**Background**
River survey teams measure discharge by drawing an acoustic current profiler across the stream on a rope. They need an unpowered trimaran survey boat that carries the profiler, supplies it and radios its data ashore. Two people carry the boat over stony banks and launch it by hand. About 300 boats a year are planned.

**Goals**
- Carry a 7.5 kg profiler of up to 225 mm diameter, looking straight down with its face under water.
- Hold a steady heading in currents up to 3 m/s, and survive 4 m/s.
- Float within 3 degrees of level with the profiler aboard, with every deck opening at least 60 mm above still water.
- Run profiler and radio, 4 W together at 12 V, for 8 hours.
- Let the user change the battery on the bank without tools.
- Touch bottom or a stone without breaking.

**Constraints**
- The profiler's mounting plate has M6 holes in two rows 128 mm apart, three to a row at 69 mm pitch. The profiler takes 12 V and sends RS-232 data. The shore station works at 900 MHz.
- Packed for a vehicle: at most 1,400 × 1,000 × 300 mm, tow gear and handles included.
- At most 10 kg without battery, radio and their mounting.
- The tow gear and its structure bear a level proof pull of 1,000 N without lasting bend. Each of two carrying points bears 300 N.
- Electrical equipment sealed to IP67. Outdoor use in sun and fresh water, 0 to 40 °C.
- Cost to build: 900 euros without the profiler. Tooling: 40,000 euros in all.

The designer's answer:

**What the river asks**

1. **Loads.** Boat, battery and radio come to about 11.5 kg, and the profiler makes it 19 kg. At an estimated draught of 75 mm the hulls show the water about 0.03 m². With an assumed drag coefficient of 0.3, 4 m/s gives 0.5 × 1,000 × 16 × 0.03 × 0.3 = 72 N. So the 1,000 N proof pull sizes the tow gear, and the 300 N on each handle sizes the crossbars upright.

**Where the profiler goes**

2. **A well through the centre hull.** The alternative is to hang the profiler between two hulls. That gap is about 115 mm now and would have to be 235. Both sides must match, so the hulls' beam would grow from about 800 to 1,040 mm, over the limit. A well of 235 mm leaves 5 mm round the profiler at its tightest and keeps the weight on the centreline.

3. **Dry compartment behind the well.** The bow is slim and the stern is broad, so battery and radio go aft. The price is an estimated 1.8 degrees of stern trim.

4. **Fixed beam.** With both handles lying outward the boat is 890 mm wide. It fits the vehicle without folding, so the crossbars run unbroken and need no hinges.

**Three closed hulls that hit stones**

5. **Rotomoulded HDPE, 3.2 mm thick.** Nine hundred hulls a year are many for laid-up glass fibre, whose half shells must also be joined by hand. Blow moulds for hulls this long would strain the tooling budget. Rotomoulding gives a closed, tough hull from a simple two-part mould, and one mould makes both outriggers. The process asks for round edges, draft and no undercuts. The centre hull therefore parts at its widest line, 118 mm above the keel, and the well opens by 1 degree both ways from there.

6. **Blind brass inserts, moulded in.** Through bolts would put leak paths in every hull. The skin closes into a groove against pull and round a hexagon against turning. There are 24 M6 inserts for frame, fin brackets and the outriggers' side threads, and 12 M4 for the hatch.

**A stiff frame on soft hulls**

7. **Crossbars of 6061-T6, 32 × 12 mm with 4 mm walls.** They lie 262 mm apart, which leaves 230 mm between them for the profiler.
   - Proof pull: each bridle leg pulls 600 N, which is 500 N forward and 331 N inward. At the centre hull's screw the front bar alone sees 500 × 246 + 331 × 27 = 132 N m. The drilled section has about 1,680 mm³, so 79 MPa.
   - Handles: 150 N a bar × 278 mm = 42 N m about the flat side. With about 435 mm³ left at the hole, that is 96 MPa.
   - The rails' welds lie close to this screw. There 6061 keeps about 115 MPa and 6063 about 65, so 6063 would fail in both cases.

8. **Rails of 6063-T6 angle, 35 × 25 × 3 mm.** Their main load is half the profiler each, or 37 N. Even the 13 mm of upright above the bars sees at most 37 × 262 / 4 / 84.5 = 29 MPa of those 65, so the softer alloy serves. Their flat legs hold the six M6 clearance holes. The legs leave 106 mm between them, so a 225 mm profiler is offered up from below.

9. **A metal path for every frame screw.** At 5 N m an M6 screw pulls 5 / (0.2 × 0.006) = 4.2 kN. Polyethylene would creep under that. A hard-anodised bush stands on each insert's head and props the bar's top wall. It carries 4,200 / 82 = 51 MPa.

10. **Holes of 8 mm for M6.** Over 262 mm, 20 K moves hull against frame by about 0.7 mm, and moulding shrinkage may vary by about 1 mm. Each screw has 1 mm of play all round, so a pair can still be started when it is 2 mm out.

**Towing and holding a heading**

11. **Wire bridle on two M6 eye bolts, 696 mm apart.** A wide bridle turns the boat back into line. At proof the inward 331 N bends the 6 mm shank over 9.2 mm, from the front of the eye's bore to the washer, which is 144 MPa. With 18 MPa of tension that makes 162, well under the 450 of A4-70. The snap hook is rated for 120 kg, or 1,177 N.

12. **Two fins that swing up.** Fixed fins of this length would reach 112 mm below the keel, and the boat would stand on them ashore. These lie forward in slots, turn down by hand and kick aft on a stone.
    - Water: a 4 mm edge, 170 mm long, at 4 m/s and a drag coefficient of 1 sees 5.4 N, or about 0.5 N m at the pivot.
    - Friction: 350 N × 0.2 × 14.3 mm × 2 faces = 2 N m. Two disc springs keep most of that force as the acetal washers wear.
    - The bracket's foot stops the blade at both ends.

**Power, data and dry hands**

13. **A 12 V 7 Ah sealed lead-acid block.** Eight hours at 4 W take 32 Wh of its 84 Wh. That shallow discharge leaves room for cold and age. The block is heavy at 2.05 kg but cheap.

14. **A stock 8 inch screw-in hatch.** The battery's plan diagonal is 164 mm and passes the 201 mm bore upright. The lid comes off by hand in three turns. A sponge gasket under the ring takes up the unevenness of a moulded seat.

15. **Plugs, not soldering in the hull.** The radio sits in a bought IP67 box in the foam tray. Its three M8 sockets are keyed differently, and the antenna has an SMA. Data and supply leave through an M12 deck socket, whose O-ring seals on the deck's outer face. A 6.5 mm cable runs on to the profiler.

**Making, at 300 boats a year**
- Hulls: rotomould round the inserts; rout hatch, ports and breather; drill the outriggers' vents.
- Fins and pressure plates: laser-cut from 4 mm sheet, ream the fins' bores, anodise.
- Crossbars, rails, fin brackets: saw from stock, drill or mill, anodise; the frame is anodised after welding.
- Bushes, inserts, friction washers: turn from bar.
- Gasket: die-cut. Tray: saw and mill from foam. Radio board: etch FR4 and place the components.
- Bought: hatch, radio box, battery, connectors, antenna, handles, bridle fittings, screws.

**Assembly and service**
1. Fit switch, antenna mount and deck socket in the centre hull.
2. Put in both tray halves with their straps, then gasket and hatch ring. Start all ring screws before tightening any.
3. Lower in radio and battery, close the straps, plug in, close the lid.
4. Build each fin on its bracket, set its friction on the bench, and screw it under its outrigger.
5. Weld and anodise the frame, and fit bushes and eye bolts. Screw it to the centre hull, then add outriggers and handles.
6. Hang the bridle and hook; plug in the profiler cable.

For a new battery the user opens lid, straps and plug by hand.

**Check against the brief**
- Profiler of 7.5 kg and 225 mm, and its hole pattern: met; rail holes 128 mm apart at 69 mm pitch, 5 mm clear in the well and, seen from above, 2.5 mm to each bar. It cannot be dropped in from above. Its face is under water only if it hangs more than about 90 mm below the rails; the buyer must still give its height; to be tested.
- Heading up to 3 m/s, survival at 4 m/s: to be tested. Wet acetal may slip at about 1.3 N m, still above the 0.5 needed.
- Level within 3 degrees: estimated 1.8, to be tested.
- Openings 60 mm above water: estimated 75 at the lowest, toward the stern; to be tested.
- 8 hours at 4 W: met, with 84 Wh for 32.
- Battery change without tools: met.
- Touching bottom: to be tested. The blade yields at about 220 N sideways on its tip, before its bracket does. Stowed, it still shows 18 mm below the outrigger's keel, and ashore the boat leans on it: the blade must be narrower or lie higher.
- 12 V, RS-232 and 900 MHz: the battery gives the 12 V; the radio is planned for the rest, but its board is still bare in the model and needs its circuit.
- Packed size: met, about 1,230 × 890 × 227 mm with fins stowed, of 1,400 × 1,000 × 300.
- 10 kg bare: estimated 8.8, to be weighed.
- Proof pull: met dead ahead by front bar (79 of 115 MPa), eye bolts and hook; the swaged rope and the inserts' hold in the hulls are to be tested. The bars are only 12 mm high, so a steep snatch of that force is a weak spot and needs its own test. Straight up it makes 500 × 246 / 435 = 283 MPa, which would bend the bars, but the brief asks only for a level pull. Level but all on one leg, it makes 79 × 1,000 / 600 = 132 of 115 MPa. That is too much: the bars must be stronger, unless the buyer limits the proof pull to dead ahead.
- 300 N on each handle: met by the bars at 96 of 115 MPa, a thin margin. The bought handles are to be tested.
- IP67: to be tested, above all at the hatch, where the hull's skin is soft.
- Sun and 0 to 40 °C: to be tested. The frame's play lets the screws start at any of these temperatures, but once they are tight the hulls must give way to the movement; the load this puts on the inserts has to be worked out.
- Cost and tooling: not costed; quotes must be held against the 900 and 40,000 euros before release. Rotomoulding, one outrigger mould, stock sections, the lead-acid block and the bought hatch and box serve them.

design.py (build123d, millimetres) builds the pieces and their assembly, and ends with product, the parts list, where each made piece names the folder of its shop programs. Its other words: bodies: what moves as one, the first standing still; joins: how the copies of a body hold; joints: a tree, each at 0 in the pose drawn; holds_by: the pair that keeps a setting, or hand, or load; lifted: off the floor for this move; flexible: thin and springy; stops: copies that meet at the end of a range; cables: drawn only; order: each copy with the way it comes from, and how far; show: about six seconds of the product at work; comes_out: pulls right out; slack: loose by nature, but captive; in_place: wound, tied or threaded where it sits; carries: the load of its use; yearly: how many are made in a year; spec: the ratings, loads, sizes and flows of such a product; tools: tool points with their payload; balances: it walks, flies, swims or balances. Part 1 of 2:

FILE: design.py
import functools
import math

from build123d import *


# x runs across the boat (port is +x), y aft from the middle of the centre hull, z up from its keel.
BASE = (Align.CENTER, Align.CENTER, Align.MIN)
TOP = (Align.CENTER, Align.CENTER, Align.MAX)
DECK = 160  # the level on which the frame stands
WALL = 3.2  # skin of all three hulls
EDGE_R, STEP_R, RIM_R = 7, 10, 6  # rounds of the deck edges, of the ramps, and of the well and the hatch seat
DRAFT = math.tan(math.radians(1))
LEAD_IN = 0.4  # chamfer on the bushes and friction washers

# Centre hull. PLAN: control points (half breadth, y), from transom to bow. LINES: waterlines (z, y of the bow,
# y of the stern, half breadth at the bow's end and at the stern's), from the keel over the knuckle to above the deck.
HULL_PLAN = [(55, 600), (108, 600), (134, 598), (136, 566), (141, 460), (143, 250), (143, 30), (124, -170), (100, -360), (78, -500), (50, -574), (15, -601)]
HULL_LINES = [(0, -255, 545, 32, 54), (14, -400, 582, 71, 94), (50, -515, 596, 118, 123), (118, -601, 600, 143, 143), (190, -598, 597, 140, 138)]
KNUCKLE = HULL_LINES[-2][0]
FOREDECK, FOREDECK_R = ((-620, 141), (0, 155)), 600  # (y, z) at both ends of its crown, and its camber
PLATFORM_Y, HULL_RAMP = -44, 36
GROOVE_R, GROOVE_Y, GROOVE_PITCH, GROOVE_DEPTHS = 6, -160, 82, (5, 3.8, 2.7, 2, 1.4)
STERN_DECK, STERN_DECK_Y, STERN_DECK_R = 169, 350, 140
HATCH_Y, HATCH_SEAT, SEAT_R, HATCH_HOLE = 422, 177, 130, 216
WELL_Y, WELL_D = 113, 235  # takes a profiler of 225, and cuts a scallop from each bilge
SWITCH_AT, SOCKET_AT, ANTENNA_AT = (102, 294), (-98, 289), (-96, 557)
SWITCH_STUD, PORT_STUD, PORT_PLAY = (12, 5.2), (16, 7), 0.15  # thread, and its flat from the axis: a D-hole keeps each fitting from turning
BREATHER_AT = (-56, 558)  # behind the lid; vents the battery's compartment

# Outriggers, described like the centre hull
FLOAT_X = 328
FLOAT_PLAN = [(20, 602), (44, 600), (66, 596), (67, 568), (69, 470), (70, 280), (70, 30), (65, -200), (57, -400), (46, -495), (21, -535)]
FLOAT_LINES = [(36, -340, 555, 12, 38), (47, -414, 587, 26, 60), (68, -464, 598, 47, 67), (100, -505, 601, 64, 70), (170, -548, 604, 71, 72)]
FLOAT_FOREDECK, FLOAT_AFTERDECK, FLOAT_CAMBER = ((-570, 134), (0, 143)), ((200, 151), (620, 115)), 300
FLOAT_PLATFORM, FLOAT_RAMP = (-104, 322), 42
VENT_HOLE, VENT_SHANK, VENT_HEAD, VENT_HIGH = 12, 12.8, 20, 7
SIDE_INSERT = (67, 540, 87)  # a blind M6 thread in each side of the stern

# Fins. Blade and friction pivot are built on a bracket, which is screwed into a recess under the stern
PIVOT_Y, PIVOT_Z = 540, 58
SLOT_W, SLOT_Y, RECESS_W, RECESS_Y, SLOT_ROOF, SLOT_R = 28, 355, 60, 494, 88, 4
TEE, TEE_T, BRACKET_L, BRACKET_SCREWS, BRACKET_HOLE, PIVOT_HOLE = 50, 5, 70, (36, 54), 7, 8.2
FIN_T, FIN_BORE, FIN_ROOT, FIN_L, FIN_DEEP, FIN_FLARE, FIN_R = 4, 12, 24, 170, 40, 9, 20
FRICTION_D, FRICTION_T, SPIGOT = 40, 2, (11.9, 1.8)  # the blade turns on the spigots of both friction washers
M8_WASHER, M8_NUT, M8_HEAD, BOLT_L, BOLT_THREAD = (8.4, 16, 1.6), (13, 6.8, 2.4), 5.3, 35, 22  # ISO 7089, ISO 7040, ISO 4014
DISCS, DISC_D, DISC_BORE, DISC_T, DISC_FREE, DISC_FITTED = 2, 16, 8.2, 0.6, 1.05, 0.75  # DIN 2093 B 16 in series: half a turn of the lock nut gives 350 N, and the fin slips at 2 N m
FOOT_CLEAR, PLATE_PLAY = SLOT_ROOF - TEE_T - PIVOT_Z, 0.3  # from the pivot up to the bracket's foot, which stops the blade both ways and keys the pressure plate
FIN_OVERRUN = math.degrees(math.atan2(FOOT_CLEAR, BRACKET_L / 2) - math.asin(FIN_ROOT / math.hypot(FOOT_CLEAR, BRACKET_L / 2)))
FIN_RANGE = [-FIN_OVERRUN, 180 - FIN_FLARE + FIN_OVERRUN]
FIN_X = TEE_T / 2 + FRICTION_T  # outboard of the outrigger's middle: the inner faces of blade, plate, springs and washer
PLATE_X = FIN_X + FIN_T + FRICTION_T
DISC_X = PLATE_X + FIN_T
WASHER_X = DISC_X + DISCS * DISC_FITTED

# Frame
BAR_L, BAR_W, BAR_H, BAR_WALL, BAR_PITCH = 790, 32, 12, 4, 262
FRONT_Y, REAR_Y = WELL_Y - BAR_PITCH / 2, WELL_Y + BAR_PITCH / 2
HULL_SCREW_X, FLOAT_SCREW_X, EYE_X = 102, 52, 348
M6_CLEAR, M6_HEAD = 6.6, 13.44
FRAME_HOLE = 8  # in bars and frame bushes: every screw starts in its insert, however the hull has shrunk or grown
RAIL_X, RAIL_W, RAIL_H, RAIL_T = 88, 35, 25, 3
RAIL_LAP, RAIL_HOLE_X, RAIL_HOLE_PITCH, BEAD = 25, 64, 69, 4  # the upright lies so far on each crossbar
RAIL_L = BAR_PITCH - BAR_W + 2 * RAIL_LAP
BUSH_HOLE, BUSH_D, STAND_OFF = 14, 13.8, 2  # at each screw a hard-anodised bush stands on the insert's head and props the bar's top wall
BAR_Z = DECK + STAND_OFF
BAR_TOP = BAR_Z + BAR_H
BUSH_H = BAR_TOP - BAR_WALL - DECK

# Blind brass inserts, moulded in: thread, across flats, length in the hull, depth of the thread, diameter of the groove
FRAME_INSERT, HATCH_INSERT = (6, 14, 18, 13, 9.5), (4, 10, 11, 9.5, 6.5)
INSERT_HEAD, INSERT_GROOVE, INSERT_COLLAR = 3, 4, (8, 2.6)

# Hatch: a stock 8 inch screw-in deck plate. Depths count down from the face on which the lid seats
LID_D, LID_T, LID_SKIRT, LID_EDGE_R, LID_LINE_R, LID_TURN = 260, 3.5, 4.5, 6.5, 108, 27
HOLLOW_D, HOLLOW_DEPTH, HOLLOWS = 34, 6, [(48, 0), (0, 68), (-48, 0), (0, -68)]
THREAD_D, THREAD_PITCH, THREAD_FROM, THREAD_TO = 206, 6, 12, 30  # coarse moulded buttress thread with 1 of play
HATCH_TURN = 360 * (THREAD_TO - THREAD_FROM) / THREAD_PITCH
RING_D, RING_T, COLLAR_D, COLLAR_L, RING_MOUTH, RING_BORE = 252, 4.5, 215, 36, 208, 201
NECK_D, NECK_L, PLUG_BORE = 207.4, 11, 184
CORD, CORD_GROOVE, CORD_Z = 3.5, (202.2, 4.8), 6  # the O-ring is stretched 2.6% into the lid's neck, and squeezed 17% by the ring's plain mouth
HATCH_SCREW_R, HATCH_SCREWS, M4_HEAD = 118, 12, 8.96  # close enough to hold the hull's soft skin up against the gasket
RING_HOLE = 5.5  # every screw starts in its insert, however the hull has shrunk
GASKET_T = 4  # closed-cell sponge, squeezed to the height of the inserts' collars
RING_TOP = HATCH_SEAT + INSERT_COLLAR[1] + RING_T

# Battery and its foam tray, measured from the hatch's axis
BATTERY, BATTERY_Y, BATTERY_Z, TERMINALS = (151, 65, 94), 20.5, 24, [(62, -22), (62, 22)]  # 12 V 7 Ah block with 4.8 mm tabs
BATTERY_TOP = BATTERY_Z + BATTERY[2]
TRAY_X, TRAY_Y, TRAY_Z, TRAY_TOP, POCKET_R = 31, (-86, 67), WALL, 80, 5.5
HORN_Y, HORN_R, HORN_TOP = -60, COLLAR_D / 2 + 1, 167  # each half reaches up under the deck, and round the hatch's collar
TRAY_SECTION = [(TRAY_X, TRAY_Z), (62, TRAY_Z), (112, 40), (135, 100), (133, HORN_TOP), (TRAY_X, HORN_TOP)]  # up to 3 fuller than the hull at its outer corners
STRAP_X, STRAP_W, STRAP_T, STRAP_LAP = 48, 20, 1.5, 100  # its hook-and-loop ends overlap on top
CHANNEL_W, CHANNEL_H = 22, 6  # in the underside of each half, for its strap
FUSE_HOLDER, FUSE_X, FUSE_LEADS = (36, 26, 13), -14, 12  # lies on the battery

# Radio in a stock box, drawn lying on its back with the sockets toward +y
CASE, COVER_H, CASE_WALL, CASE_R = (130, 80, 25), 10, 2.5, 6
RADIO_Y = BATTERY_Y - BATTERY[1] / 2 - 25  # its back; fingers pass between it and the battery
CASE_POSTS, POST_D, BOSS_D, PILOT, PILOT_DEPTH, COVER_SEAT, M3_CLEAR = (117, 67), 10, 6, 2.4, 13, (6.5, 5), 3.4
SEAL_LAND, SEAL_W, SEAL_GROOVE, SEAL_H = 0.6, 1.3, 1.4, 2  # the gasket in the lid's rim
JACK_XS, JACK_Z = {"antenna": -30, "profiler": -10, "switch": 10, "battery": 30}, 14
M8_JACK, M8_REACH, M8_PLUG = (10, 8, 14), 6.5, (12.5, 19, 24)  # IEC 61076-2-104. Panel thread, its length, flange; the plug's body, height of its bend, arm
SMA_JACK, SMA_REACH, SMA_PLUG = (6.35, 11, 11), 4.5, (8, 12, 14)  # IEC 61169-15, likewise
JACK_CORD = 1  # of the O-ring in each socket's flange
BOARD, BOARD_Y, BOARD_Z, BOARD_HOLES, BOARD_HOLE = (92, 54, 1.6), -8, 12, (84, 46), 3.2
BOARD_PORTS = {"antenna": -25, "profiler": -3, "switch": 12, "battery": 28}  # x of each socket on the board's upper edge

# Fittings
HANDLE_CAP, HANDLE_SAG, GRIP_D, GRIP_R, GRIP_ARC, GRIP_Z = (32, 7), 54, 22, 105, 72, 4.5
CAP_THROAT = (26, 22)  # where the webbing enters a cap: width, and reach from the screw
CAP_BUSH_D, CAP_FLANGE, CAP_PLAY = 12, (18, 2.5), 0.2  # the bush in each cap, and the play round it and under its flange
GRIP_RIBS, GRIP_CUFF = 9, 12  # ribs between two plain cuffs of so many degrees
EYE_D, EYE_BORE, EYE_WIDE, EYE_L, EYE_THREAD = 14, 6, 7, 50, 18  # DIN 444 B M6 x 50
EYE_WASHER = (6.4, 12, 1.6)
EYE_Y = FRONT_Y - BAR_W / 2 - EYE_WASHER[2] - math.sqrt(EYE_D**2 - EYE_WASHER[0] ** 2) / 2
EYE_Z = BAR_Z + BAR_H / 2
WIRE = 4.5  # 3 mm stainless rope in a clear sheath
END_EYE, END_SLEEVE, END_HEADING = (6, 28), 22, 40  # radius and length of the eye, length of its sleeve
THIMBLE, THIMBLE_AHEAD = 3.5, 5.4  # the bare rope on its thimble, and how far its centre lies before the eye bolt's
LOOP, LOOP_SLEEVE, LOOP_AT, LOOP_HEADING, LOOP_DROOP = (13, 57), 34, (63, -566, 147), -62, 22
HOOK_L, HOOK_WIRE, HOOK_WIDE, HOOK_EYE, HOOK_RIVET, HOOK_TIP = 60, 6, 30, 9, 9.9, 33  # DIN 5299 C
HOOK_SLEEVE = (9.5, 12)
HOOK_TWIST, HOOK_LEAN, HOOK_HANGS = -30, (10, 12), (-2, 0, 44)
ANTENNA_D, ANTENNA_H, ANTENNA_STUD, MOUNT_TAIL = 35, 58, 17, 14
MOUNT_FLANGE, PORT_NUT = (20, 3), (19, 2.8)  # the mount comes up from under the deck, and the antenna caps its stud and nut
SOCKET_RING, ANTENNA_RING = (18, 2), (28, 2)  # bore and cord of the O-rings that seal on the deck's moulded face, round the D-holes
FACE_GROOVE = (1.35, 0.75)  # width and depth of an O-ring's groove in a face, in cords: squeezed 25%, filled 78%
SWITCH_CASE, SWITCH_BUSH, SWITCH_PIVOT, LEVER_L, LEVER_TILT = (17.5, 29, 20), 11, 8, 19, 9
SWITCH_WASHER = (12.5, 20, 1)
SOCKET_FLANGE, SOCKET_FACE, SOCKET_TAIL, SOCKET_DEEP = 26, 4, 15, 9  # M12 A-coded, IEC 61076-2-101; goes in from outside
SOCKET_WASHER = (17, 30, 3)  # spreads the nut's load over the skin's uneven inner face
PLUG_REACH, PLUG_TURN, PLUG_ARM, PLUG_D, PLUG_HEADING = 8.5, 26, 29, 19, -45
CABLE_D, LEAD_D, END_PLUG, END_PLUG_AT = 6.5, 5, (16, 50), (73, 172)
MARKER_L, MARKER_AT, MARKER_HEADING = 24, (32, 55, 172), 28


# ---------------------------------------------------------------- hull forms
def ring_of(plan, z, bow, stern, fore, aft):
    """The control points of one waterline, all round from the middle of the transom."""
    wide, last, first = max(x for x, y in plan), plan[0][1], plan[-1][1]
    shares = [(x / wide, (y - first) / (last - first)) for x, y in plan]
    side = [Vector(u * (fore + v * (aft - fore)), bow + v * (stern - bow), z) for u, v in shares]
    return [Vector(0, stern, z), *side, *[Vector(-p.X, p.Y, z) for p in side[::-1]], Vector(0, stern, z)]


def inside_of(rings, wall):
    """The same waterlines, one wall further in."""
    inner = []
    for k, ring in enumerate(rings):
        loop, moves = [ring[-2], *ring, ring[1]], []
        for i, (below, above) in enumerate(zip(rings[max(k - 1, 0)], rings[min(k + 1, len(rings) - 1)])):
            along = (loop[i + 1] - loop[i]).normalized() + (loop[i + 2] - loop[i + 1]).normalized()
            inward = Vector(along.Y, -along.X, 0).normalized()
            moves.append((inward * 2 / along.length, math.atan2((above - below).Z, (below - above).dot(inward))))
        lift = wall if k == 0 else wall * math.cos(moves[len(ring) // 4][1]) if k < len(rings) - 2 else 0
        inner.append([p + way * (wall - lift * math.cos(slope)) / math.sin(slope) + Vector(0, 0, lift) for p, (way, slope) in zip(ring, moves)])
    return inner


def sides(plan, lines, wall):
    """Bottom and sides of a hull: a round bilge up to the knuckle, a straight strake above it."""
    rings = [ring_of(plan, *line) for line in lines]
    spans = len(rings[0]) - 3
    knots = [0] * 3 + list(range(spans + 1)) + [spans] * 3
    levels = [Face(Wire([Edge.make_bspline(ring, knots, 3)])) for ring in (inside_of(rings, wall) if wall else rings)]
    with BuildPart() as hull:
        loft(levels[:-1])
        loft(levels[-2:], ruled=True)
    return hull.part


def cambered(crown, radius, half, wall):
    """A deck of even camber under a straight crown, and all that lies below it."""
    start, end = (Vector(0, y, z - wall) for y, z in crown)
    drop = radius - wall - math.sqrt((radius - wall) ** 2 - half**2)
    with BuildPart() as deck:
        with BuildSketch(Plane(start, x_dir=(-1, 0, 0), z_dir=end - start)):
            with BuildLine():
                ThreePointArc((-half, -drop), (0, 0), (half, -drop))
                Polyline((half, -drop), (half, -300), (-half, -300), (-half, -drop))
            make_face()
        extrude(amount=(end - start).length)
    return deck.part


def platform(fore, aft, level, ramp, half, wall):
    """A flat deck with a ramp at each end."""
    back, run = wall * math.tan(math.radians(ramp / 2)), 60 / math.tan(math.radians(ramp))
    fore, aft, top = fore + back, aft - back, level - wall
    with BuildPart() as deck:
        with BuildSketch(Plane.YZ):
            Polygon((fore, top), (fore - run, top - 60), (fore - run, -150), (aft + run, -150), (aft + run, top - 60), (aft, top), align=None)
        extrude(amount=half, both=True)
    return deck.part


def ramp_edges(part, ramp, end):
    """The foot (end 0) or the head (end -1) of every ramp of that slope."""
    ramps = part.faces().filter_by(GeomType.PLANE).filter_by(lambda f: abs(f.normal_at().Z - math.cos(math.radians(ramp))) < 0.01)
    return [f.edges().filter_by(lambda e: e.bounding_box().size.X > 100).sort_by(Axis.Z)[end] for f in ramps]


def sheer_of(part, knuckle):
    """The edge between the upper strake and the decks."""
    strake = part.faces().filter_by(lambda f: abs(f.bounding_box().min.Z - knuckle) < 0.1).sort_by(SortBy.AREA)[-1]
    return strake.edges().filter_by(lambda e: e.bounding_box().min.Z > knuckle + 1)


def tier(radius, top, foot, slope, wall):
    """A round, flat-topped step of the deck about the hatch."""
    edge = radius - wall * math.tan(math.radians(slope / 2))
    with BuildPart() as step:
        with BuildSketch(Plane.XZ.offset(-HATCH_Y)) as profile:
            Polygon((0, top - wall), (0, foot - wall), (edge + (top - foot) / math.tan(math.radians(slope)), foot - wall), (edge, top - wall), align=None)
            fillet(profile.vertices().group_by(Axis.Y)[-1].sort_by(Axis.X)[-1], RIM_R - wall)
        revolve(axis=Axis((0, HATCH_Y, 0), (0, 0, 1)))
    return step.part


def anchor(insert):
    """What the hull's skin closes round, below z = 0: a round head, a groove against pull and a hexagon against turning."""
    thread, flats, length, depth, waist = insert
    with BuildPart() as body:
        Cylinder(flats / 2, INSERT_HEAD, align=TOP)
        Cylinder(waist / 2, length, align=TOP)
        with BuildSketch(Plane.XY.offset(-length)):
            RegularPolygon(flats / 2, 6, major_radius=False)
        extrude(amount=length - INSERT_HEAD - INSERT_GROOVE)
    return body.part


def boss(insert):
    """The skin that grows over an insert and fills its groove."""
    thread, flats, length, depth, waist = insert
    neck, middle = flats / 2 + WALL - 0.1, INSERT_HEAD + INSERT_GROOVE / 2
    with BuildPart() as skin:
        with BuildSketch() as section:
            RegularPolygon(flats / 2 + WALL + 0.1, 6, major_radius=False)
            fillet(section.vertices(), WALL + 1.6)
        extrude(amount=-length - WALL)
        fillet(skin.edges().group_by(Axis.Z)[0], WALL + 0.8)
        with Locations((0, 0, -middle)):  # narrowest over the groove, and flared into the wall
            Cone(neck + length / 2, neck, length, align=TOP, mode=Mode.INTERSECT)
            Cone(neck, neck + 3.2, middle, align=BASE)
    return skin.part


PORTS = [(SWITCH_AT, DECK, SWITCH_STUD), (SOCKET_AT, DECK, PORT_STUD), (ANTENNA_AT, STERN_DECK, PORT_STUD)]
RING_SCREWS = [(p.position.X, p.position.Y) for p in PolarLocations(HATCH_SCREW_R, HATCH_SCREWS, start_angle=180 / HATCH_SCREWS)]
DECK_SEATS = [Pos(s * HULL_SCREW_X, y, DECK) for y in (FRONT_Y, REAR_Y) for s in (-1, 1)]
HATCH_SEATS = [Pos(x, HATCH_Y + y, HATCH_SEAT) for x, y in RING_SCREWS]
HULL_SEATS = [(seat, FRAME_INSERT) for seat in DECK_SEATS] + [(seat, HATCH_INSERT) for seat in HATCH_SEATS]
BAR_SEATS = [Pos(s * FLOAT_SCREW_X, y, DECK) * Rot(0, 0, 30) for y in (FRONT_Y, REAR_Y) for s in (-1, 1)]
BRACKET_SEATS = [Pos(0, PIVOT_Y, SLOT_ROOF) * p * Rot(180, 0, 30) for p in GridLocations(*BRACKET_SCREWS, 2, 2)]
SIDE_SEATS = [Pos(s * SIDE_INSERT[0], *SIDE_INSERT[1:]) * Rot(0, s * 90, 30) for s in (-1, 1)]
FLOAT_SEATS = [(seat, FRAME_INSERT) for seat in BAR_SEATS + BRACKET_SEATS + SIDE_SEATS]


@functools.cache
def hull_form(wall):
    """The centre hull's outside (wall 0), or the room in it."""
    with BuildPart() as decks:
        add(cambered(FOREDECK, FOREDECK_R, 160, wall))
        add(platform(PLATFORM_Y, 640, DECK, HULL_RAMP, 160, wall))
        add(platform(STERN_DECK_Y, 640, STERN_DECK, HULL_RAMP, 160, wall))
        split(bisect_by=Plane.XZ.offset(-620))
        fillet(ramp_edges(decks.part, HULL_RAMP, 0), STEP_R + wall)
        fillet(ramp_edges(decks.part, HULL_RAMP, -1), STEP_R - wall)
    with BuildPart() as form:
        add(sides(HULL_PLAN, HULL_LINES, wall))
        add(decks.part, mode=Mode.INTERSECT)
        fillet(sheer_of(form.part, KNUCKLE), EDGE_R - wall)
        add(tier(STERN_DECK_R, STERN_DECK - 2, DECK - 2, 45, wall).split(Plane.XZ.offset(-STERN_DECK_Y - 8)))
        add(tier(SEAT_R, HATCH_SEAT, STERN_DECK - 4, 60, wall))
        (y0, z0), (y1, z1) = FOREDECK
        for k, depth in enumerate(GROOVE_DEPTHS):  # straight grooves, which fade out on the camber
            y = GROOVE_Y - k * GROOVE_PITCH
            with Locations((0, y, z0 + (z1 - z0) * (y - y0) / (y1 - y0) + GROOVE_R - depth)):
                Cylinder(GROOVE_R + wall, 220, rotation=(0, 90, 0), mode=Mode.SUBTRACT)
        r = WELL_D / 2 + wall
        with BuildSketch(Plane.XZ.offset(-WELL_Y)):  # the well opens both ways from the parting
            Polygon((0, -10), (r + (KNUCKLE + 10) * DRAFT, -10), (r, KNUCKLE), (r + 50 * DRAFT, KNUCKLE + 50), (0, KNUCKLE + 50), align=None)
        revolve(axis=Axis((0, WELL_Y, 0), (0, 0, 1)), mode=Mode.SUBTRACT)
        rims = form.edges().filter_by(lambda e: all(abs(math.dist(tuple(e @ t)[:2], (0, WELL_Y)) - r - abs((e @ t).Z - KNUCKLE) * DRAFT) < 0.1 and abs((e @ t).Z - KNUCKLE) > 1 for t in (0, 0.5, 1)))
        fillet(rims, RIM_R - wall)
    return form.part


@functools.cache
def float_decks(wall):
    with BuildPart() as decks:
        add(cambered(FLOAT_FOREDECK, FLOAT_CAMBER, 90, wall))
        add(cambered(FLOAT_AFTERDECK, FLOAT_CAMBER, 90, wall))
        add(platform(*FLOAT_PLATFORM, DECK, FLOAT_RAMP, 90, wall))
        fillet(ramp_edges(decks.part, FLOAT_RAMP, 0), STEP_R + wall)
        fillet(ramp_edges(decks.part, FLOAT_RAMP, -1), STEP_R - wall)
    return decks.part


def fin_slot(wide, fore, wall):
    """A blade of the mould that leaves a slot under the stern, open below and aft"""
    with BuildPart() as slot:
        with BuildSketch(Plane.XY.offset(SLOT_ROOF + wall)):
            with Locations((0, fore - wall)):
                RectangleRounded(wide + 2 * wall, 300, SLOT_R + 2 + wall, align=(Align.CENTER, Align.MIN))
        extrude(amount=-80, taper=-1)
        fillet(slot.edges().group_by(Axis.Z)[-1], SLOT_R + wall)
    return slot.part


@functools.cache
def float_form(wall):
    """An outrigger's outside (wall 0), or the room in it."""
    with BuildPart() as form:
        add(sides(FLOAT_PLAN, FLOAT_LINES, wall))
        add(float_decks(wall), mode=Mode.INTERSECT)
        fillet(sheer_of(form.part, FLOAT_LINES[-2][0]), EDGE_R - wall)
        add(fin_slot(SLOT_W, SLOT_Y, wall), mode=Mode.SUBTRACT)
        add(fin_slot(RECESS_W, RECESS_Y, wall), mode=Mode.SUBTRACT)
    return form.part


# ---------------------------------------------------------------- hulls and their inserts
def moulding(form, seats):
    """A hull as it leaves the mould, less its inserts."""
    with BuildPart() as room:
        add(form(WALL))
        add([seat * boss(insert) for seat, insert in seats], mode=Mode.SUBTRACT)
    with BuildPart() as skin:
        add(form(0))
        add(room.part, mode=Mode.SUBTRACT)
        add([seat * anchor(insert) for seat, insert in seats], mode=Mode.SUBTRACT)
    return skin.part


def flatted(stud, play=0):
    """The section of a threaded stud with a flat toward +x, or of its hole."""
    with BuildSketch() as section:
        Circle(stud[0] / 2 + play)
        split(bisect_by=Plane.YZ.offset(stud[1] + play), keep=Keep.BOTTOM)
    return section.sketch


def make_centre_hull():
    with BuildPart() as hull:
        add(moulding(hull_form, HULL_SEATS))
        for at, z, d in (((0, HATCH_Y), HATCH_SEAT, HATCH_HOLE), (BREATHER_AT, STERN_DECK, VENT_HOLE)):
            with Locations((*at, z)):
                Cylinder(d / 2, 4 * WALL, mode=Mode.SUBTRACT)
        for at, z, stud in PORTS:
            extrude(Pos(*at, z) * flatted(stud, PORT_PLAY), 2 * WALL, both=True, mode=Mode.SUBTRACT)
    return hull.part


def make_outrigger():
    with BuildPart() as hull:
        add(moulding(float_form, FLOAT_SEATS))
        with Locations((0, WELL_Y, DECK)):
            Cylinder(VENT_HOLE / 2, 4 * WALL, mode=Mode.SUBTRACT)
    return hull.part


PITCH = {4: 0.7, 6: 1}


def tapped(thread, depth):
    """A blind tapped hole down from z = 0, drilled two pitches deeper."""
    core, floor = (thread - PITCH[thread]) / 2, depth + 2 * PITCH[thread]
    with BuildPart() as hole:
        with BuildSketch(Plane.XZ):
            Polygon((0, 0), (0, -floor - core * math.tan(math.radians(31))), (core, -floor), (core, -depth), (thread / 2, -depth), (thread / 2, 0), align=None)
        revolve(axis=Axis.Z)
    return hole.part


def make_frame_insert():
    thread, flats, length, depth, waist = FRAME_INSERT
    with BuildPart() as insert:
        add(anchor(FRAME_INSERT))
        add(tapped(thread, depth), mode=Mode.SUBTRACT)
    return insert.part


def make_hatch_insert():
    thread, flats, length, depth, waist = HATCH_INSERT
    with BuildPart() as insert:
        add(anchor(HATCH_INSERT))
        Cylinder(INSERT_COLLAR[0] / 2, INSERT_COLLAR[1], align=BASE)  # the ring seats on this collar
        with Locations((0, 0, INSERT_COLLAR[1])):
            add(tapped(thread, depth), mode=Mode.SUBTRACT)
    return insert.part


def make_vent_plug():
    r = VENT_HOLE / 2
    with BuildPart() as plug:
        with BuildSketch(Plane.XZ) as profile:
            Polygon((0, VENT_HIGH), (0, -WALL - 4), (r - 1, -WALL - 4), (r + 0.8, -WALL - 1), (r + 0.8, -WALL), (VENT_SHANK / 2, -WALL), (VENT_SHANK / 2, 0), (VENT_HEAD / 2, 0), (VENT_HEAD / 2, VENT_HIGH), align=None)
            fillet(profile.vertices().group_by(Axis.Y)[-1].sort_by(Axis.X)[-1], 3)
        revolve(axis=Axis.Z)
    return plug.part


# ---------------------------------------------------------------- fins
def make_fin():
    """Stowed: x points forward, y up."""
    flare = math.radians(FIN_FLARE)
    knee = (FIN_DEEP * math.cos(flare) - FIN_ROOT) / math.sin(flare)
    with BuildPart() as fin:
        with BuildSketch() as outline:
            with BuildLine():
                heel = CenterArc((0, 0), FIN_ROOT, 90, 180 - FIN_FLARE)
                Polyline(heel @ 1, (knee, -FIN_DEEP), (FIN_L, -FIN_DEEP), (FIN_L, FIN_ROOT), heel @ 0)
            make_face()
            fillet(outline.vertices().sort_by(Axis.X)[-3:], FIN_R)
        extrude(amount=FIN_T)
        Hole(FIN_BORE / 2)
    return fin.part


TEE_SECTION = [(s * x, z) for s in (1, -1) for x, z in ((TEE_T / 2, -TEE), (TEE_T / 2, -TEE_T), (TEE / 2, -TEE_T), (TEE / 2, 0))[::s]]


def make_fin_bracket():
    """A length of tee; z = 0 is the face that seats on the hull's inserts."""
    with BuildPart() as bracket:
        with BuildSketch(Plane.XZ):
            Polygon(*TEE_SECTION, align=None)
        extrude(amount=BRACKET_L / 2, both=True)
        with GridLocations(*BRACKET_SCREWS, 2, 2):
            Hole(BRACKET_HOLE / 2)
        with Locations((0, 0, PIVOT_Z - SLOT_ROOF)):
            Cylinder(PIVOT_HOLE / 2, 2 * TEE_T, rotation=(0, 90, 0), mode=Mode.SUBTRACT)
    return bracket.part


def make_friction_washer():
    """z = 0 lies on the blade."""
    with BuildPart() as disc:
        Cylinder(FRICTION_D / 2, FRICTION_T, align=TOP)
        Cylinder(SPIGOT[0] / 2, SPIGOT[1], align=BASE)
        chamfer(disc.edges().group_by(Axis.Z)[-1], LEAD_IN)
        Hole(PIVOT_HOLE / 2)
    return disc.part


def make_pressure_plate():
    """Its straight edge lies against the bracket's foot, so that springs, bolt and nut never turn with the blade."""
    with BuildPart() as plate:
        with BuildSketch() as outline:
            with BuildLine():
                foot = CenterArc((0, 0), FRICTION_D / 2, 180, 180)
                Polyline(foot @ 1, (FRICTION_D / 2, FOOT_CLEAR - PLATE_PLAY), (-FRICTION_D / 2, FOOT_CLEAR - PLATE_PLAY), foot @ 0)
            make_face()
            fillet(outline.vertices().group_by(Axis.Y)[-1], 2)
        extrude(amount=FIN_T)
        Hole(M8_WASHER[0] / 2)
    return plate.part


def make_disc_spring():
    with BuildPart() as disc:
        with BuildSketch(Plane.XZ):
            Polygon((DISC_D / 2, 0), (DISC_D / 2, DISC_T), (DISC_BORE / 2, DISC_FREE), (DISC_BORE / 2, DISC_FREE - DISC_T), align=None)
        revolve(axis=Axis.Z)
    return disc.part


# ---------------------------------------------------------------- frame
SUNK_XS = [s * x for s in (-1, 1) for x in (HULL_SCREW_X, FLOAT_X - FLOAT_SCREW_X)]
HANDLE_XS = [s * (FLOAT_X + FLOAT_SCREW_X) for s in (-1, 1)]


def crossbar(eyes):
    with BuildPart() as bar:
        with BuildSketch(Plane.YZ):
            Rectangle(BAR_W, BAR_H)
            Rectangle(BAR_W - 2 * BAR_WALL, BAR_H - 2 * BAR_WALL, mode=Mode.SUBTRACT)
        extrude(amount=BAR_L / 2, both=True)
        with Locations(*[(x, 0, BAR_H / 2) for x in SUNK_XS]):
            CounterSinkHole(FRAME_HOLE / 2, M6_HEAD / 2, counter_sink_angle=90)
        with Locations(*[(x, 0, BAR_H / 2) for x in HANDLE_XS]):
            Hole(FRAME_HOLE / 2)
        with Locations(*[(x, 0, 0) for x in SUNK_XS + HANDLE_XS]):
            Cylinder(BUSH_HOLE / 2, BAR_H, align=TOP, mode=Mode.SUBTRACT)  # through the bottom wall only
        for x in eyes:
            with Locations((x, 0, 0)):
                Cylinder(M6_CLEAR / 2, BAR_W, rotation=(90, 0, 0), mode=Mode.SUBTRACT)
    return bar.part


def make_front_crossbar():
    return crossbar((-EYE_X, EYE_X))


def make_rear_crossbar():
    return crossbar(())


def make_rail():
    """An angle along x, its heel on the axis, notched over both crossbars."""
    with BuildPart() as rail:
        with BuildSketch(Plane.YZ):
            Polygon((0, 0), (RAIL_W, 0), (RAIL_W, RAIL_T), (RAIL_T, RAIL_T), (RAIL_T, RAIL_H), (0, RAIL_H), align=None)
        extrude(amount=RAIL_L / 2, both=True)
        with GridLocations(BAR_PITCH, 0, 2, 1):
            Box(BAR_W, 3 * RAIL_W, BAR_H, align=BASE, mode=Mode.SUBTRACT)
        with Locations((0, RAIL_X - RAIL_HOLE_X, RAIL_T)), GridLocations(RAIL_HOLE_PITCH, 0, 3, 1):
            Hole(M6_CLEAR / 2)  # for the profiler's plate
    return rail.part


def make_frame_bush():
    """The screw's hard stop, alike at both ends. It bears on the insert alone, and its oxide keeps the bar off the brass."""
    with BuildPart() as bush:
        Cylinder(BUSH_D / 2, BUSH_H, align=BASE)
        chamfer(bush.edges().filter_by(GeomType.CIRCLE), LEAD_IN)
        Hole(FRAME_HOLE / 2)
    return bush.part


def make_handle_bush():
    """Takes the screw's head and stands on the bar at z = 0. Its flange holds the handle's cap without squeezing it"""
    with BuildPart() as bush:
        Cylinder(CAP_BUSH_D / 2, HANDLE_CAP[1], align=BASE)
        chamfer(bush.edges().group_by(Axis.Z)[0], LEAD_IN)
        with Locations((0, 0, HANDLE_CAP[1])):
            Cylinder(CAP_FLANGE[0] / 2, CAP_FLANGE[1], align=TOP)
            CounterSinkHole(M6_CLEAR / 2, M6_HEAD / 2, counter_sink_angle=90)
    return bush.part


def make_weld_bead():
    """The fillets round a rail's upright where it lies on a crossbar: z = 0 is the bar's top, and the rail runs off toward +y."""
    drop, end = BAR_H - RAIL_T, BAR_W / 2 - RAIL_LAP
    with BuildPart() as bead:
        with Locations((0, end - BEAD, -drop)):
            Box(RAIL_T + 2 * BEAD, RAIL_LAP + 2 * BEAD, drop + BEAD, align=(Align.CENTER, Align.MIN, Align.MIN))
        fillet(bead.edges().group_by(Axis.Z)[-1] + bead.edges().filter_by(Axis.Z), BEAD - 0.5)
        Box(BAR_W, BAR_W, BAR_H, align=TOP, mode=Mode.SUBTRACT)
        with Locations((0, end, 0)):
            Box(RAIL_T, 2 * BAR_W, 2 * RAIL_H, align=(Align.CENTER, Align.MIN, Align.CENTER), mode=Mode.SUBTRACT)
    return bead.part


def make_handle():
    """A webbing handle with a ribbed grip, lying over on its side."""
    centre, half, rib, cap = HANDLE_SAG - GRIP_R, math.radians(GRIP_ARC / 2), grip_rib(), handle_cap()
    ribbed = GRIP_ARC - 2 * GRIP_CUFF - 5
    with BuildPart() as handle:
        with Locations((centre, 0, GRIP_Z)):
            Torus(GRIP_R, GRIP_D / 2 - 1.5, major_angle=GRIP_ARC, rotation=(0, 0, -GRIP_ARC / 2), align=None)
            for start in (-GRIP_ARC / 2 - 1, GRIP_ARC / 2 + 1 - GRIP_CUFF):
                Torus(GRIP_R, GRIP_D / 2, major_angle=GRIP_CUFF, rotation=(0, 0, start), align=None)
            with PolarLocations(GRIP_R, GRIP_RIBS, -ribbed / 2, ribbed, endpoint=True):
                add(rib)
        for s in (-1, 1):
            with Locations(Location((0, s * BAR_PITCH / 2), (0, 0, -s * 90))):
                add(cap)
            end, way = Vector(centre + GRIP_R * math.cos(half), s * GRIP_R * math.sin(half), GRIP_Z), Vector(-math.sin(half), s * math.cos(half), 0)
            for at, along, wide, thick in ((end, way, 8.5, 8), ((9, s * 88, 8), (-0.5, s, 0), 11, 4.5), ((0, s * 108, 6), (0, s, 0), 12, 3.5), ((0, s * 123, 3.5), (0, s, 0), 11, 2.5)):
                with BuildSketch(Plane(at, x_dir=Vector(along).cross(Vector(0, 0, s)), z_dir=Vector(along) * s)):
                    Ellipse(wide, thick)
            loft()
        with Locations((0, 0, HANDLE_CAP[1])), GridLocations(0, BAR_PITCH, 1, 2):
            CounterBoreHole(CAP_BUSH_D / 2 + CAP_PLAY, CAP_FLANGE[0] / 2 + CAP_PLAY, CAP_FLANGE[1] + CAP_PLAY)
    return handle.part


def grip_rib():
    with BuildPart() as rib:
        Cylinder(GRIP_D / 2, 6.5, rotation=(90, 0, 0))
        fillet(rib.edges().filter_by(GeomType.CIRCLE), 1.2)
    return rib.part


def handle_cap():
    """Its throat points along +x."""
    with BuildPart() as cap:
        with BuildSketch() as plan:
            Circle(HANDLE_CAP[0] / 2)
            Rectangle(CAP_THROAT[1], CAP_THROAT[0], align=(Align.MIN, Align.CENTER))
            fillet(plan.vertices().filter_by(lambda v: v.X > 0), 4)
        extrude(amount=HANDLE_CAP[1])
        fillet(cap.edges().group_by(Axis.Z)[-1], 3)
    return cap.part


# ---------------------------------------------------------------- bridle
def make_eye_bolt():
    """About the middle of its eye."""
    with BuildPart() as bolt:
        Sphere(EYE_D / 2)
        Box(EYE_WIDE, 2 * EYE_D, 2 * EYE_D, mode=Mode.INTERSECT)
        Cylinder(3, EYE_L, align=TOP)
        chamfer(bolt.edges().group_by(Axis.Z)[0], 0.6)
        Cylinder(EYE_BORE / 2, EYE_D, rotation=(0, 90, 0), mode=Mode.SUBTRACT)
    return bolt.part


def swaged_eye(radius, length, sleeve, droop, wire):
    """The rope laid back on itself along +x, and the sleeve behind x = 0 that holds both parts."""
    root, apart = Vector(-3, WIRE / 2 + 0.1), Vector(length - radius + 3, -WIRE / 2 - 0.1)
    turn = math.degrees(math.atan2(apart.Y, apart.X) + math.asin(radius / apart.length))
    with BuildPart() as rope:
        with BuildLine():
            bow = CenterArc((length - radius, 0), radius, 90 + turn, -180 - 2 * turn)
            first = Line(root, bow @ 0)
            Line(bow @ 1, (root.X, -root.Y))
        with BuildSketch(Plane(root, z_dir=first % 0)):
            Circle(wire / 2)
        sweep()
    with BuildPart() as eye:
        with BuildSketch(Plane.YZ):
            SlotCenterToCenter(WIRE + 1.5, WIRE + 3.5)
        extrude(amount=-sleeve)
        fillet(eye.edges().filter_by(Axis.X, reverse=True), 1)
        add(rope.part, rotation=(0, droop, 0))
    return eye.part


def make_bridle_eye():
    return swaged_eye(*END_EYE, END_SLEEVE, 0, THIMBLE)


def make_bridle_loop():
    return swaged_eye(*LOOP, LOOP_SLEEVE, LOOP_DROOP, WIRE)


def make_snap_hook():
    small, big = (HOOK_EYE + HOOK_WIRE) / 2, (HOOK_WIDE - HOOK_WIRE) / 2
    high = HOOK_L - 1.5 * HOOK_WIRE - big
    turn = 180 + 2 * math.degrees(math.atan2(big - small, high - HOOK_EYE / 2))
    with BuildPart() as hook:
        with BuildLine(Plane.XZ):  # from the gate's tip over the wide end, down the back and round to the rivet
            Line((small, HOOK_TIP), (small, high))
            top = CenterArc((small - big, high), big, 0, turn)
            end = CenterArc((0, HOOK_EYE / 2), small, turn, 360 - turn)
            Line(top @ 1, end @ 0)
            Line(end @ 1, (small, HOOK_RIVET + HOOK_WIRE / 2))
        with BuildSketch(Plane((small, 0, HOOK_RIVET + HOOK_WIRE / 2))):
            Circle(HOOK_WIRE / 2)
        sweep()
        with Locations(*[(small, s * HOOK_WIRE * 0.68, z) for s in (-1, 1) for z in (HOOK_RIVET + HOOK_WIRE * 0.25, HOOK_TIP - HOOK_WIRE * 0.1)]):
            Box(2 * HOOK_WIRE, HOOK_WIRE, 2 * HOOK_WIRE, mode=Mode.SUBTRACT)  # both ends are flattened for the gate's forks
        with Locations((small - 0.83 * HOOK_WIRE, 0, HOOK_TIP + 0.45 * HOOK_WIRE)):
            Box(2 * HOOK_WIRE, HOOK_WIRE, 0.44 * HOOK_WIRE, mode=Mode.SUBTRACT)  # the notch for the gate's pin
        with Locations(Location((small, 0, HOOK_RIVET), (90, 0, 0))):
            Cylinder(0.175 * HOOK_WIRE + 0.05, HOOK_WIRE, mode=Mode.SUBTRACT)
    return hook.part


def make_snap_hook_gate():
    with BuildPart() as gate:
        with Locations(((HOOK_EYE + HOOK_WIRE) / 2, 0, HOOK_RIVET)):
            with Locations((0, 0, -HOOK_WIRE / 2)):
                Cylinder(HOOK_WIRE / 2, HOOK_TIP - HOOK_RIVET + 1.34 * HOOK_WIRE, align=BASE)
            Box(2 * HOOK_WIRE, 0.4 * HOOK_WIRE, 1.56 * HOOK_WIRE, mode=Mode.SUBTRACT)
            with Locations((0, 0, HOOK_TIP - HOOK_RIVET - 0.15 * HOOK_WIRE)):
                Box(2 * HOOK_WIRE, 0.4 * HOOK_WIRE, 2 * HOOK_WIRE, align=BASE, mode=Mode.SUBTRACT)
            Cylinder(0.175 * HOOK_WIRE, HOOK_WIRE, rotation=(90, 0, 0))  # rivet
            with Locations((0, 0, HOOK_TIP - HOOK_RIVET - 0.3 * HOOK_WIRE)):
                Cylinder(HOOK_SLEEVE[0] / 2, HOOK_SLEEVE[1], align=TOP)
            with Locations((0, 0, HOOK_TIP - HOOK_RIVET + 0.45 * HOOK_WIRE)):
                Cylinder(0.15 * HOOK_WIRE, HOOK_WIRE * 0.95, rotation=(90, 0, 0))  # pin that hooks into the notch
    return gate.part


# ---------------------------------------------------------------- hatch
def make_hatch_gasket():
    with BuildPart() as gasket:
        with BuildSketch():
            Circle(RING_D / 2)
            Circle(HATCH_HOLE / 2, mode=Mode.SUBTRACT)
            with Locations(*RING_SCREWS):
                Circle(INSERT_COLLAR[0] / 2, mode=Mode.SUBTRACT)
        extrude(amount=GASKET_T)
    return gasket.part


def make_hatch_ring():
    """z = 0 is the face on which the lid seats."""
    mouth, r, bore = RING_MOUTH / 2, THREAD_D / 2, RING_BORE / 2
    with BuildPart() as ring:
        with BuildSketch(Plane.XZ) as profile:
            Polygon((mouth + 1, 0), (mouth, -2.5), (mouth, -THREAD_FROM), (r, -THREAD_FROM), (r, -THREAD_TO - 2), (bore, -THREAD_TO - 4), (bore, -COLLAR_L),
                    (COLLAR_D / 2 - 1, -COLLAR_L), (COLLAR_D / 2, 2 - COLLAR_L), (COLLAR_D / 2, -RING_T), (RING_D / 2, -RING_T), (RING_D / 2, 0), align=None)
            fillet(profile.vertices().sort_by_distance((RING_D / 2, 0, 0))[0], 3)
        revolve(axis=Axis.Z)
        with Locations(*RING_SCREWS):
            CounterSinkHole(RING_HOLE / 2, M4_HEAD / 2, counter_sink_angle=90)
    return ring.part


def bowl(wall):
    ball = (HOLLOW_D**2 / 4 + HOLLOW_DEPTH**2) / (2 * HOLLOW_DEPTH)
    with BuildPart() as cap:
        with BuildSketch(Plane.XZ):
            with Locations((0, LID_T - HOLLOW_DEPTH + ball)):
                Circle(ball + wall)
            with Locations((0, LID_T + 1 - wall)):
                Rectangle(HOLLOW_D, HOLLOW_D, align=(Align.MIN, Align.MAX), mode=Mode.INTERSECT)
        revolve(axis=Axis.Z)
    return cap.part


def make_hatch_lid():
    """z = 0 is the face that seats on the ring. The skirt hides the ring's screws."""
    r, rim, bore = THREAD_D / 2, LID_D / 2, PLUG_BORE / 2
    bump, hollow = bowl(LID_T), bowl(0)
    with BuildPart() as lid:
        with BuildSketch(Plane.XZ) as profile:
            Polygon((0, LID_T), (0, 0), (bore, 0), (bore, -THREAD_TO), (r, -THREAD_TO), (r, -NECK_L), (NECK_D / 2, -NECK_L), (NECK_D / 2, 0), (rim - LID_T, 0),
                    (rim - LID_T + LID_SKIRT * DRAFT, -LID_SKIRT), (rim, -LID_SKIRT), (rim - (LID_T + LID_SKIRT) * DRAFT, LID_T), align=None)
            fillet(profile.vertices().sort_by_distance((rim, LID_T, 0))[0], LID_EDGE_R)
            fillet(profile.vertices().sort_by_distance((rim - LID_T, 0, 0))[0], LID_EDGE_R - LID_T - 0.5)
            fillet(profile.vertices().sort_by_distance((bore, 0, 0))[0], 1)
            chamfer(profile.vertices().sort_by_distance((r, -THREAD_TO, 0))[0], 1)
            with Locations((CORD_GROOVE[0] / 2, -CORD_Z)):
                Rectangle(CORD, CORD_GROOVE[1], align=(Align.MIN, Align.CENTER), mode=Mode.SUBTRACT)
            with Locations((LID_LINE_R, LID_T + 0.3)):
                Circle(0.8, mode=Mode.SUBTRACT)
        revolve(axis=Axis.Z)
        with Locations(*HOLLOWS):  # finger hollows in an even wall
            add(bump)
            add(hollow, mode=Mode.SUBTRACT)
    return lid.part


# ---------------------------------------------------------------- tray and battery
RADIO_DEEP, RADIO_Z = CASE[2] + COVER_H, BATTERY_TOP - CASE[1]
POCKETS = [(BATTERY[0] / 2, BATTERY_Y, BATTERY[1], BATTERY_Z), (CASE[0] / 2, RADIO_Y - RADIO_DEEP / 2, RADIO_DEEP, RADIO_Z)]  # x of the end, y of the middle, width, floor


def make_port_tray():
    """Wedged between bilge and deck. The battery keeps the two halves apart."""
    with BuildPart() as tray:
        with BuildSketch(Plane.XZ.offset(-TRAY_Y[1])):
            Polygon(*TRAY_SECTION, align=None)
        extrude(amount=TRAY_Y[1] - TRAY_Y[0])
        with BuildSketch(Plane.XY.offset(TRAY_TOP)):
            Circle(HORN_R)
            with Locations((0, HORN_Y)):
                Rectangle(4 * HORN_R, HORN_R, align=(Align.CENTER, Align.MAX))
        extrude(amount=HORN_TOP, mode=Mode.SUBTRACT)
        for end, y, wide, floor in POCKETS:
            with BuildSketch(Plane.XY.offset(floor)):
                with Locations((0, y)):
                    RectangleRounded(2 * end, wide, POCKET_R)
            extrude(amount=TRAY_TOP, mode=Mode.SUBTRACT)
        with Locations((STRAP_X, TRAY_Y[0], TRAY_Z)):
            Box(CHANNEL_W, TRAY_Y[1] - TRAY_Y[0], CHANNEL_H, align=(Align.CENTER, Align.MIN, Align.MIN), mode=Mode.SUBTRACT)
    return tray.part


def make_starboard_tray():
    with BuildPart() as tray:
        add(make_port_tray())
        mirror(about=Plane.YZ, mode=Mode.REPLACE)
    return tray.part


def make_battery():
    with BuildPart() as battery:
        with BuildSketch():
            RectangleRounded(*BATTERY[:2], 3)
        extrude(amount=BATTERY[2])
        with Locations(*[(x, y, BATTERY[2]) for x, y in TERMINALS]):
            Box(4.8, 0.8, 7, align=BASE)
    return battery.part


def make_fuse_holder():
    """Both leads leave toward +x; the cap pulls off the other end."""
    with BuildPart() as holder:
        Box(*FUSE_HOLDER, align=BASE)
        fillet(holder.edges().filter_by(Axis.X), 3)
    return holder.part


def make_battery_strap():
    """Through the channel under one half of the tray, and closed over battery and radio."""
    (fore, aft), roof = TRAY_Y, TRAY_Z + CHANNEL_H
    inner = [(aft, roof), (aft, TRAY_TOP), (BATTERY_Y + BATTERY[1] / 2, BATTERY_TOP), (RADIO_Y - RADIO_DEEP, BATTERY_TOP), (fore, TRAY_TOP), (fore, roof)]
    with BuildPart() as strap:
        with BuildSketch(Plane.YZ):
            Polygon(*inner, align=None)
            offset(amount=STRAP_T)
            Polygon(*inner, align=None, mode=Mode.SUBTRACT)
            with Locations(((fore + aft) / 2, BATTERY_TOP + STRAP_T)):
                Rectangle(STRAP_LAP, STRAP_T, align=(Align.CENTER, Align.MIN))
        extrude(amount=STRAP_W / 2, both=True)
    return strap.part


# ---------------------------------------------------------------- radio
JACK_SEATS = {port: Location((x, CASE[1] / 2 - CASE_WALL, JACK_Z), (-90, 0, 0)) for port, x in JACK_XS.items()}  # inside the upper wall


def box_room():
    """The inside in plan, with a post in each corner."""
    with BuildSketch() as room:
        Rectangle(CASE[0] - 2 * CASE_WALL, CASE[1] - 2 * CASE_WALL)
        with GridLocations(*CASE_POSTS, 2, 2):
            RectangleRounded(POST_D, POST_D, 2.5, mode=Mode.SUBTRACT)
    return room.sketch


def box_half(high):
    """Back at z = 0, open above."""
    with BuildPart() as half:
        with BuildSketch():
            RectangleRounded(*CASE[:2], CASE_R)
        extrude(amount=high)
        extrude(Pos(0, 0, CASE_WALL) * box_room(), high, mode=Mode.SUBTRACT)
    return half.part


def make_radio_gasket():
    """Runs inside the cover's screws."""
    room = box_room()
    with BuildPart() as gasket:
        with BuildSketch():
            offset(room, SEAL_LAND + SEAL_W)
            offset(room, SEAL_LAND, mode=Mode.SUBTRACT)
        extrude(amount=SEAL_H)
    return gasket.part


def make_radio_case():
    with BuildPart() as case:
        add(box_half(CASE[2]))
        with Locations((0, 0, CASE[2])), GridLocations(*CASE_POSTS, 2, 2):
            Hole(PILOT / 2, PILOT_DEPTH)
        with Locations((0, BOARD_Y, BOARD_Z)), GridLocations(*BOARD_HOLES, 2, 2):
            Cylinder(BOSS_D / 2, BOARD_Z - CASE_WALL, align=TOP)
            Hole(PILOT / 2, BOARD_Z - CASE_WALL)
        for port, seat in JACK_SEATS.items():
            with Locations(seat):
                Cylinder((SMA_JACK if port == "antenna" else M8_JACK)[0] / 2 + 0.1, 4 * CASE_WALL, mode=Mode.SUBTRACT)
    return case.part


def make_radio_cover():
    """z = 0 is its outside."""
    gasket = make_radio_gasket()
    with BuildPart() as cover:
        add(box_half(COVER_H))
        add(Pos(0, 0, COVER_H - SEAL_GROOVE) * gasket, mode=Mode.SUBTRACT)
        with GridLocations(*CASE_POSTS, 2, 2):
            Cylinder(COVER_SEAT[0] / 2, COVER_SEAT[1], align=BASE, mode=Mode.SUBTRACT)
            Hole(M3_CLEAR / 2)
    return cover.part


def make_radio_board():
    with BuildPart() as board:
        with BuildSketch():
            RectangleRounded(*BOARD[:2], 2)
            with GridLocations(*BOARD_HOLES, 2, 2):
                Circle(BOARD_HOLE / 2, mode=Mode.SUBTRACT)
        extrude(amount=BOARD[2])
    return board.part


def jack(stud, length, flange, mate=0):
    """A panel socket that is fitted from inside, so that its lead passes no hole; z = 0 seats on the wall."""
    with BuildPart() as socket:
        Cylinder(stud / 2, length, align=BASE)
        chamfer(socket.edges().group_by(Axis.Z)[-1], 0.3)
        Cylinder(flange / 2, 2, align=TOP)
        Cylinder(stud / 2, 7, align=TOP)
        add(FLIP * ring_groove(stud, JACK_CORD), mode=Mode.SUBTRACT)
        if mate:
            with Locations((0, 0, length)):
                Hole(mate / 2, M8_REACH + 0.5)
    return socket.part


def angled_plug(d, bend, arm, thread, reach, male):
    """z = 0 is its front end, and the lead leaves along +x."""
    with BuildPart() as plug:
        with Locations((0, 0, reach * male)):
            Cylinder(d / 2, bend + d / 2 - reach * male, align=BASE)
        fillet(plug.edges().group_by(Axis.Z)[-1], 2)
        with Locations(Location((0, 0, bend), (0, 90, 0))):
            Cone(0.4 * d, 0.3 * d, arm, align=BASE)
        Cylinder(thread / 2, reach, align=BASE, mode=Mode.ADD if male else Mode.SUBTRACT)
    return plug.part

# ---------------------------------------------------------------- deck fittings
def make_antenna():
    with BuildPart() as antenna:
        Cone(ANTENNA_D / 2 + 0.5, ANTENNA_D / 2 - 0.5, ANTENNA_H, align=BASE)
        fillet(antenna.edges().group_by(Axis.Z)[-1], 3)
        Cylinder(PORT_NUT[0] / 2 + 3, PORT_NUT[1] + 1, align=BASE, mode=Mode.SUBTRACT)  # covers the mount's nut
        Cylinder(PORT_STUD[0] / 2, ANTENNA_STUD, align=BASE, mode=Mode.SUBTRACT)
        add(ring_groove(*ANTENNA_RING), mode=Mode.SUBTRACT)
    return antenna.part


def make_antenna_mount():
    """z = 0 seats under the deck; the lead is potted into the tail"""
    with BuildPart() as mount:
        extrude(flatted(PORT_STUD), ANTENNA_STUD)
        Cylinder(MOUNT_FLANGE[0] / 2, MOUNT_FLANGE[1], align=TOP)
        Cylinder(6, MOUNT_TAIL, align=TOP)
    return mount.part


def make_switch_body():
    """z = 0 seats under the deck."""
    with BuildPart() as body:
        Box(*SWITCH_CASE, align=TOP)
        extrude(flatted(SWITCH_STUD), SWITCH_BUSH)
        with Locations((0, 0, SWITCH_PIVOT)):
            Sphere(3.6, mode=Mode.SUBTRACT)
            Cylinder(3.3, SWITCH_BUSH, align=BASE, mode=Mode.SUBTRACT)
        with Locations((0, 0, -SWITCH_CASE[2])), GridLocations(0, 10, 1, 2):
            Box(6.3, 0.8, 8, align=TOP)
    return body.part


def make_switch_lever():
    """In its rubber boot, about its pivot."""
    with BuildPart() as lever:
        Cone(2.4, 3, LEVER_L, align=BASE)
        fillet(lever.edges().group_by(Axis.Z)[-1], 2.5)
        Sphere(3.55)
    return lever.part


def make_deck_socket():
    """z = 0 seats on the deck, so that thread and flat lie on the dry side of the O-ring. The lead is potted into the stud."""
    with BuildPart() as socket:
        Cylinder(SOCKET_FLANGE / 2, SOCKET_FACE, align=BASE)
        chamfer(socket.edges().group_by(Axis.Z)[-1], 1)
        extrude(flatted(PORT_STUD), -SOCKET_TAIL)
        add(ring_groove(*SOCKET_RING), mode=Mode.SUBTRACT)
        with BuildSketch(Plane.XY.offset(SOCKET_FACE)):
            Circle(6)
            Circle(4.2, mode=Mode.SUBTRACT)
        extrude(amount=-SOCKET_DEEP, mode=Mode.SUBTRACT)
    return socket.part


def make_plug_body():
    arm = Plane(Location((0, 0, PLUG_TURN), (0, 90, 0)))
    with BuildPart() as body:
        with Locations((0, 0, 0.4)):
            Cylinder(5, PLUG_TURN, align=BASE)
        with Locations((0, 0, PLUG_TURN)):
            Cylinder(PLUG_D / 2, PLUG_TURN - 14.1, align=TOP)
            Cylinder(PLUG_D / 2, PLUG_D / 2 + 0.5, align=BASE)
        fillet(body.edges().group_by(Axis.Z)[-1], 2)
        with BuildSketch(arm):
            Circle(PLUG_D / 2 - 0.5)
        with BuildSketch(arm.offset(PLUG_ARM)):
            Circle(CABLE_D)
        loft()
        Hole(4.35, PLUG_REACH + 0.5)
    return body.part


def make_plug_ring():
    with BuildPart() as ring:
        Cylinder(6, 14, align=BASE)
        with BuildSketch(Plane.XY.offset(PLUG_REACH)):
            Circle(10)
            with PolarLocations(10, 24):
                Rectangle(0.7, 0.7, mode=Mode.SUBTRACT)
        extrude(amount=14 - PLUG_REACH)
        Hole(5.05)
    return ring.part


def make_profiler_plug():
    d, length = END_PLUG
    with BuildPart() as plug:
        with BuildSketch(Plane.XZ):
            Polygon((0, 0), (CABLE_D / 2 + 1, 0), (d / 2 - 1, 14), (d / 2, 14), (d / 2, length), (0, length), align=None)
        revolve(axis=Axis.Z)
        with Locations((0, 0, length)), PolarLocations(3.5, 4):
            Hole(1, 10)
    return plug.part


def make_cable_marker():
    with BuildPart() as marker:
        Cylinder(CABLE_D / 2 + 0.6, MARKER_L, rotation=(0, 90, 0))
        Cylinder(CABLE_D / 2, MARKER_L, rotation=(0, 90, 0), mode=Mode.SUBTRACT)
    return marker.part


# ---------------------------------------------------------------- standard parts
def sunk_screw(d, length, head, key):
    """ISO 10642"""
    with BuildPart() as screw:
        with BuildSketch(Plane.XZ):
            Polygon((0, 0), (0, -length), (0.4 * d, -length), (d / 2, 0.1 * d - length), (d / 2, (d - head) / 2), (head / 2, 0), align=None)
        revolve(axis=Axis.Z)
        with BuildSketch():
            RegularPolygon(key / 2, 6, major_radius=False)
        extrude(amount=-0.44 * d, mode=Mode.SUBTRACT)
    return screw.part


def pan_screw(d, length, head, high, point):
    """ISO 7045, and the pan head screws for plastics"""
    with BuildPart() as screw:
        Cylinder(head / 2, high, align=BASE)
        fillet(screw.edges().group_by(Axis.Z)[-1], 0.5 * high)
        with BuildSketch(Plane.XZ):
            Polygon((0, 0), (0, -length), (max(0.1 * d, d / 2 - point), -length), (d / 2, point - length), (d / 2, 0), align=None)
        revolve(axis=Axis.Z)
        with Locations((0, 0, high)), PolarLocations(0, 2, 0, 180):
            Box(0.45 * head, 0.2 * d, 0.6 * high, align=TOP, mode=Mode.SUBTRACT)
    return screw.part


def washer(bore, outside, thick):
    with BuildPart() as ring:
        Cylinder(outside / 2, thick, align=BASE)
        Hole(bore / 2)
    return ring.part


def ring_groove(bore, cord):
    """For an O-ring in a face that seats at z = 0."""
    return washer(bore, bore + 2 * FACE_GROOVE[0] * cord, FACE_GROOVE[1] * cord)


def o_ring(bore, cord):
    with BuildPart() as ring:
        Torus((bore + cord) / 2, cord / 2)
    return ring.part


def hex_nut(thread, flats, high, collar=0):
    with BuildPart() as nut:
        with BuildSketch():
            RegularPolygon(flats / 2, 6, major_radius=False)
        extrude(amount=high)
        if collar:
            Cylinder(0.46 * flats, high + collar, align=BASE)
        Hole(thread / 2)
    return nut.part


def cap_screw(d, length, head, key):
    """ISO 4762"""
    with BuildPart() as screw:
        Cylinder(head / 2, d, align=BASE)
        Cylinder(d / 2, length, align=TOP)
        chamfer(screw.edges().group_by(Axis.Z)[0] + screw.edges().group_by(Axis.Z)[-1], 0.1 * d)
        with BuildSketch(Plane.XY.offset(d)):
            RegularPolygon(key / 2, 6, major_radius=False)
        extrude(amount=-0.55 * d, mode=Mode.SUBTRACT)
    return screw.part


def make_pivot_bolt():
    with BuildPart() as bolt:
        with BuildSketch():
            RegularPolygon(M8_NUT[0] / 2, 6, major_radius=False)
        extrude(amount=M8_HEAD)
        Cylinder(4, BOLT_L, align=TOP)
        chamfer(bolt.edges().group_by(Axis.Z)[0], 0.6)
    return bolt.part


# ---------------------------------------------------------------- places
SIDES = (-1, 1)
FLIP = Rot(180, 0, 0)
HATCH = Pos(0, HATCH_Y, 0)
RADIO = HATCH * Pos(0, RADIO_Y, RADIO_Z + CASE[1] / 2) * Rot(90, 0, 0)
COVER = RADIO * Pos(0, 0, RADIO_DEEP) * FLIP
JACKS = {port: RADIO * seat for port, seat in JACK_SEATS.items()}
JACK_PLUGS = {port: JACKS[port] * Pos(0, 0, SMA_JACK[1] - SMA_REACH if port == "antenna" else M8_JACK[1] - M8_REACH) * Rot(0, 0, heading)
              for port, heading in {"antenna": 180, "profiler": -90, "switch": -90, "battery": 90}.items()}
FUSE = HATCH * Pos(FUSE_X, BATTERY_Y, BATTERY_TOP)
MOUNT, SOCKET = Pos(*ANTENNA_AT, STERN_DECK - WALL), Pos(*SOCKET_AT, DECK)
PLUG = SOCKET * Pos(0, 0, SOCKET_FACE - PLUG_REACH) * Rot(0, 0, PLUG_HEADING)
SWITCH = Pos(*SWITCH_AT, DECK - WALL)
MARKER = Pos(*MARKER_AT) * Rot(0, 0, MARKER_HEADING)
END_PLUG_Z = BAR_Z + RAIL_T + END_PLUG[0] / 2
LOOP_PLACE = Pos(*LOOP_AT) * Rot(0, 0, LOOP_HEADING)
LOOP_TIP = (LOOP_PLACE * Rot(0, LOOP_DROOP, 0) * Pos(LOOP[1], 0, 0)).position
HOOK = Pos(LOOP_TIP) * Rot(0, 0, LOOP_HEADING + HOOK_TWIST) * Rot(*HOOK_LEAN, 0) * Pos(-Vector(HOOK_HANGS))


def pivot(side, x):
    """On a fin's axis, x outboard of the outrigger's middle, with z outboard."""
    return Pos(side * (FLOAT_X + x), PIVOT_Y, PIVOT_Z) * Rot(0, side * 90, 0)
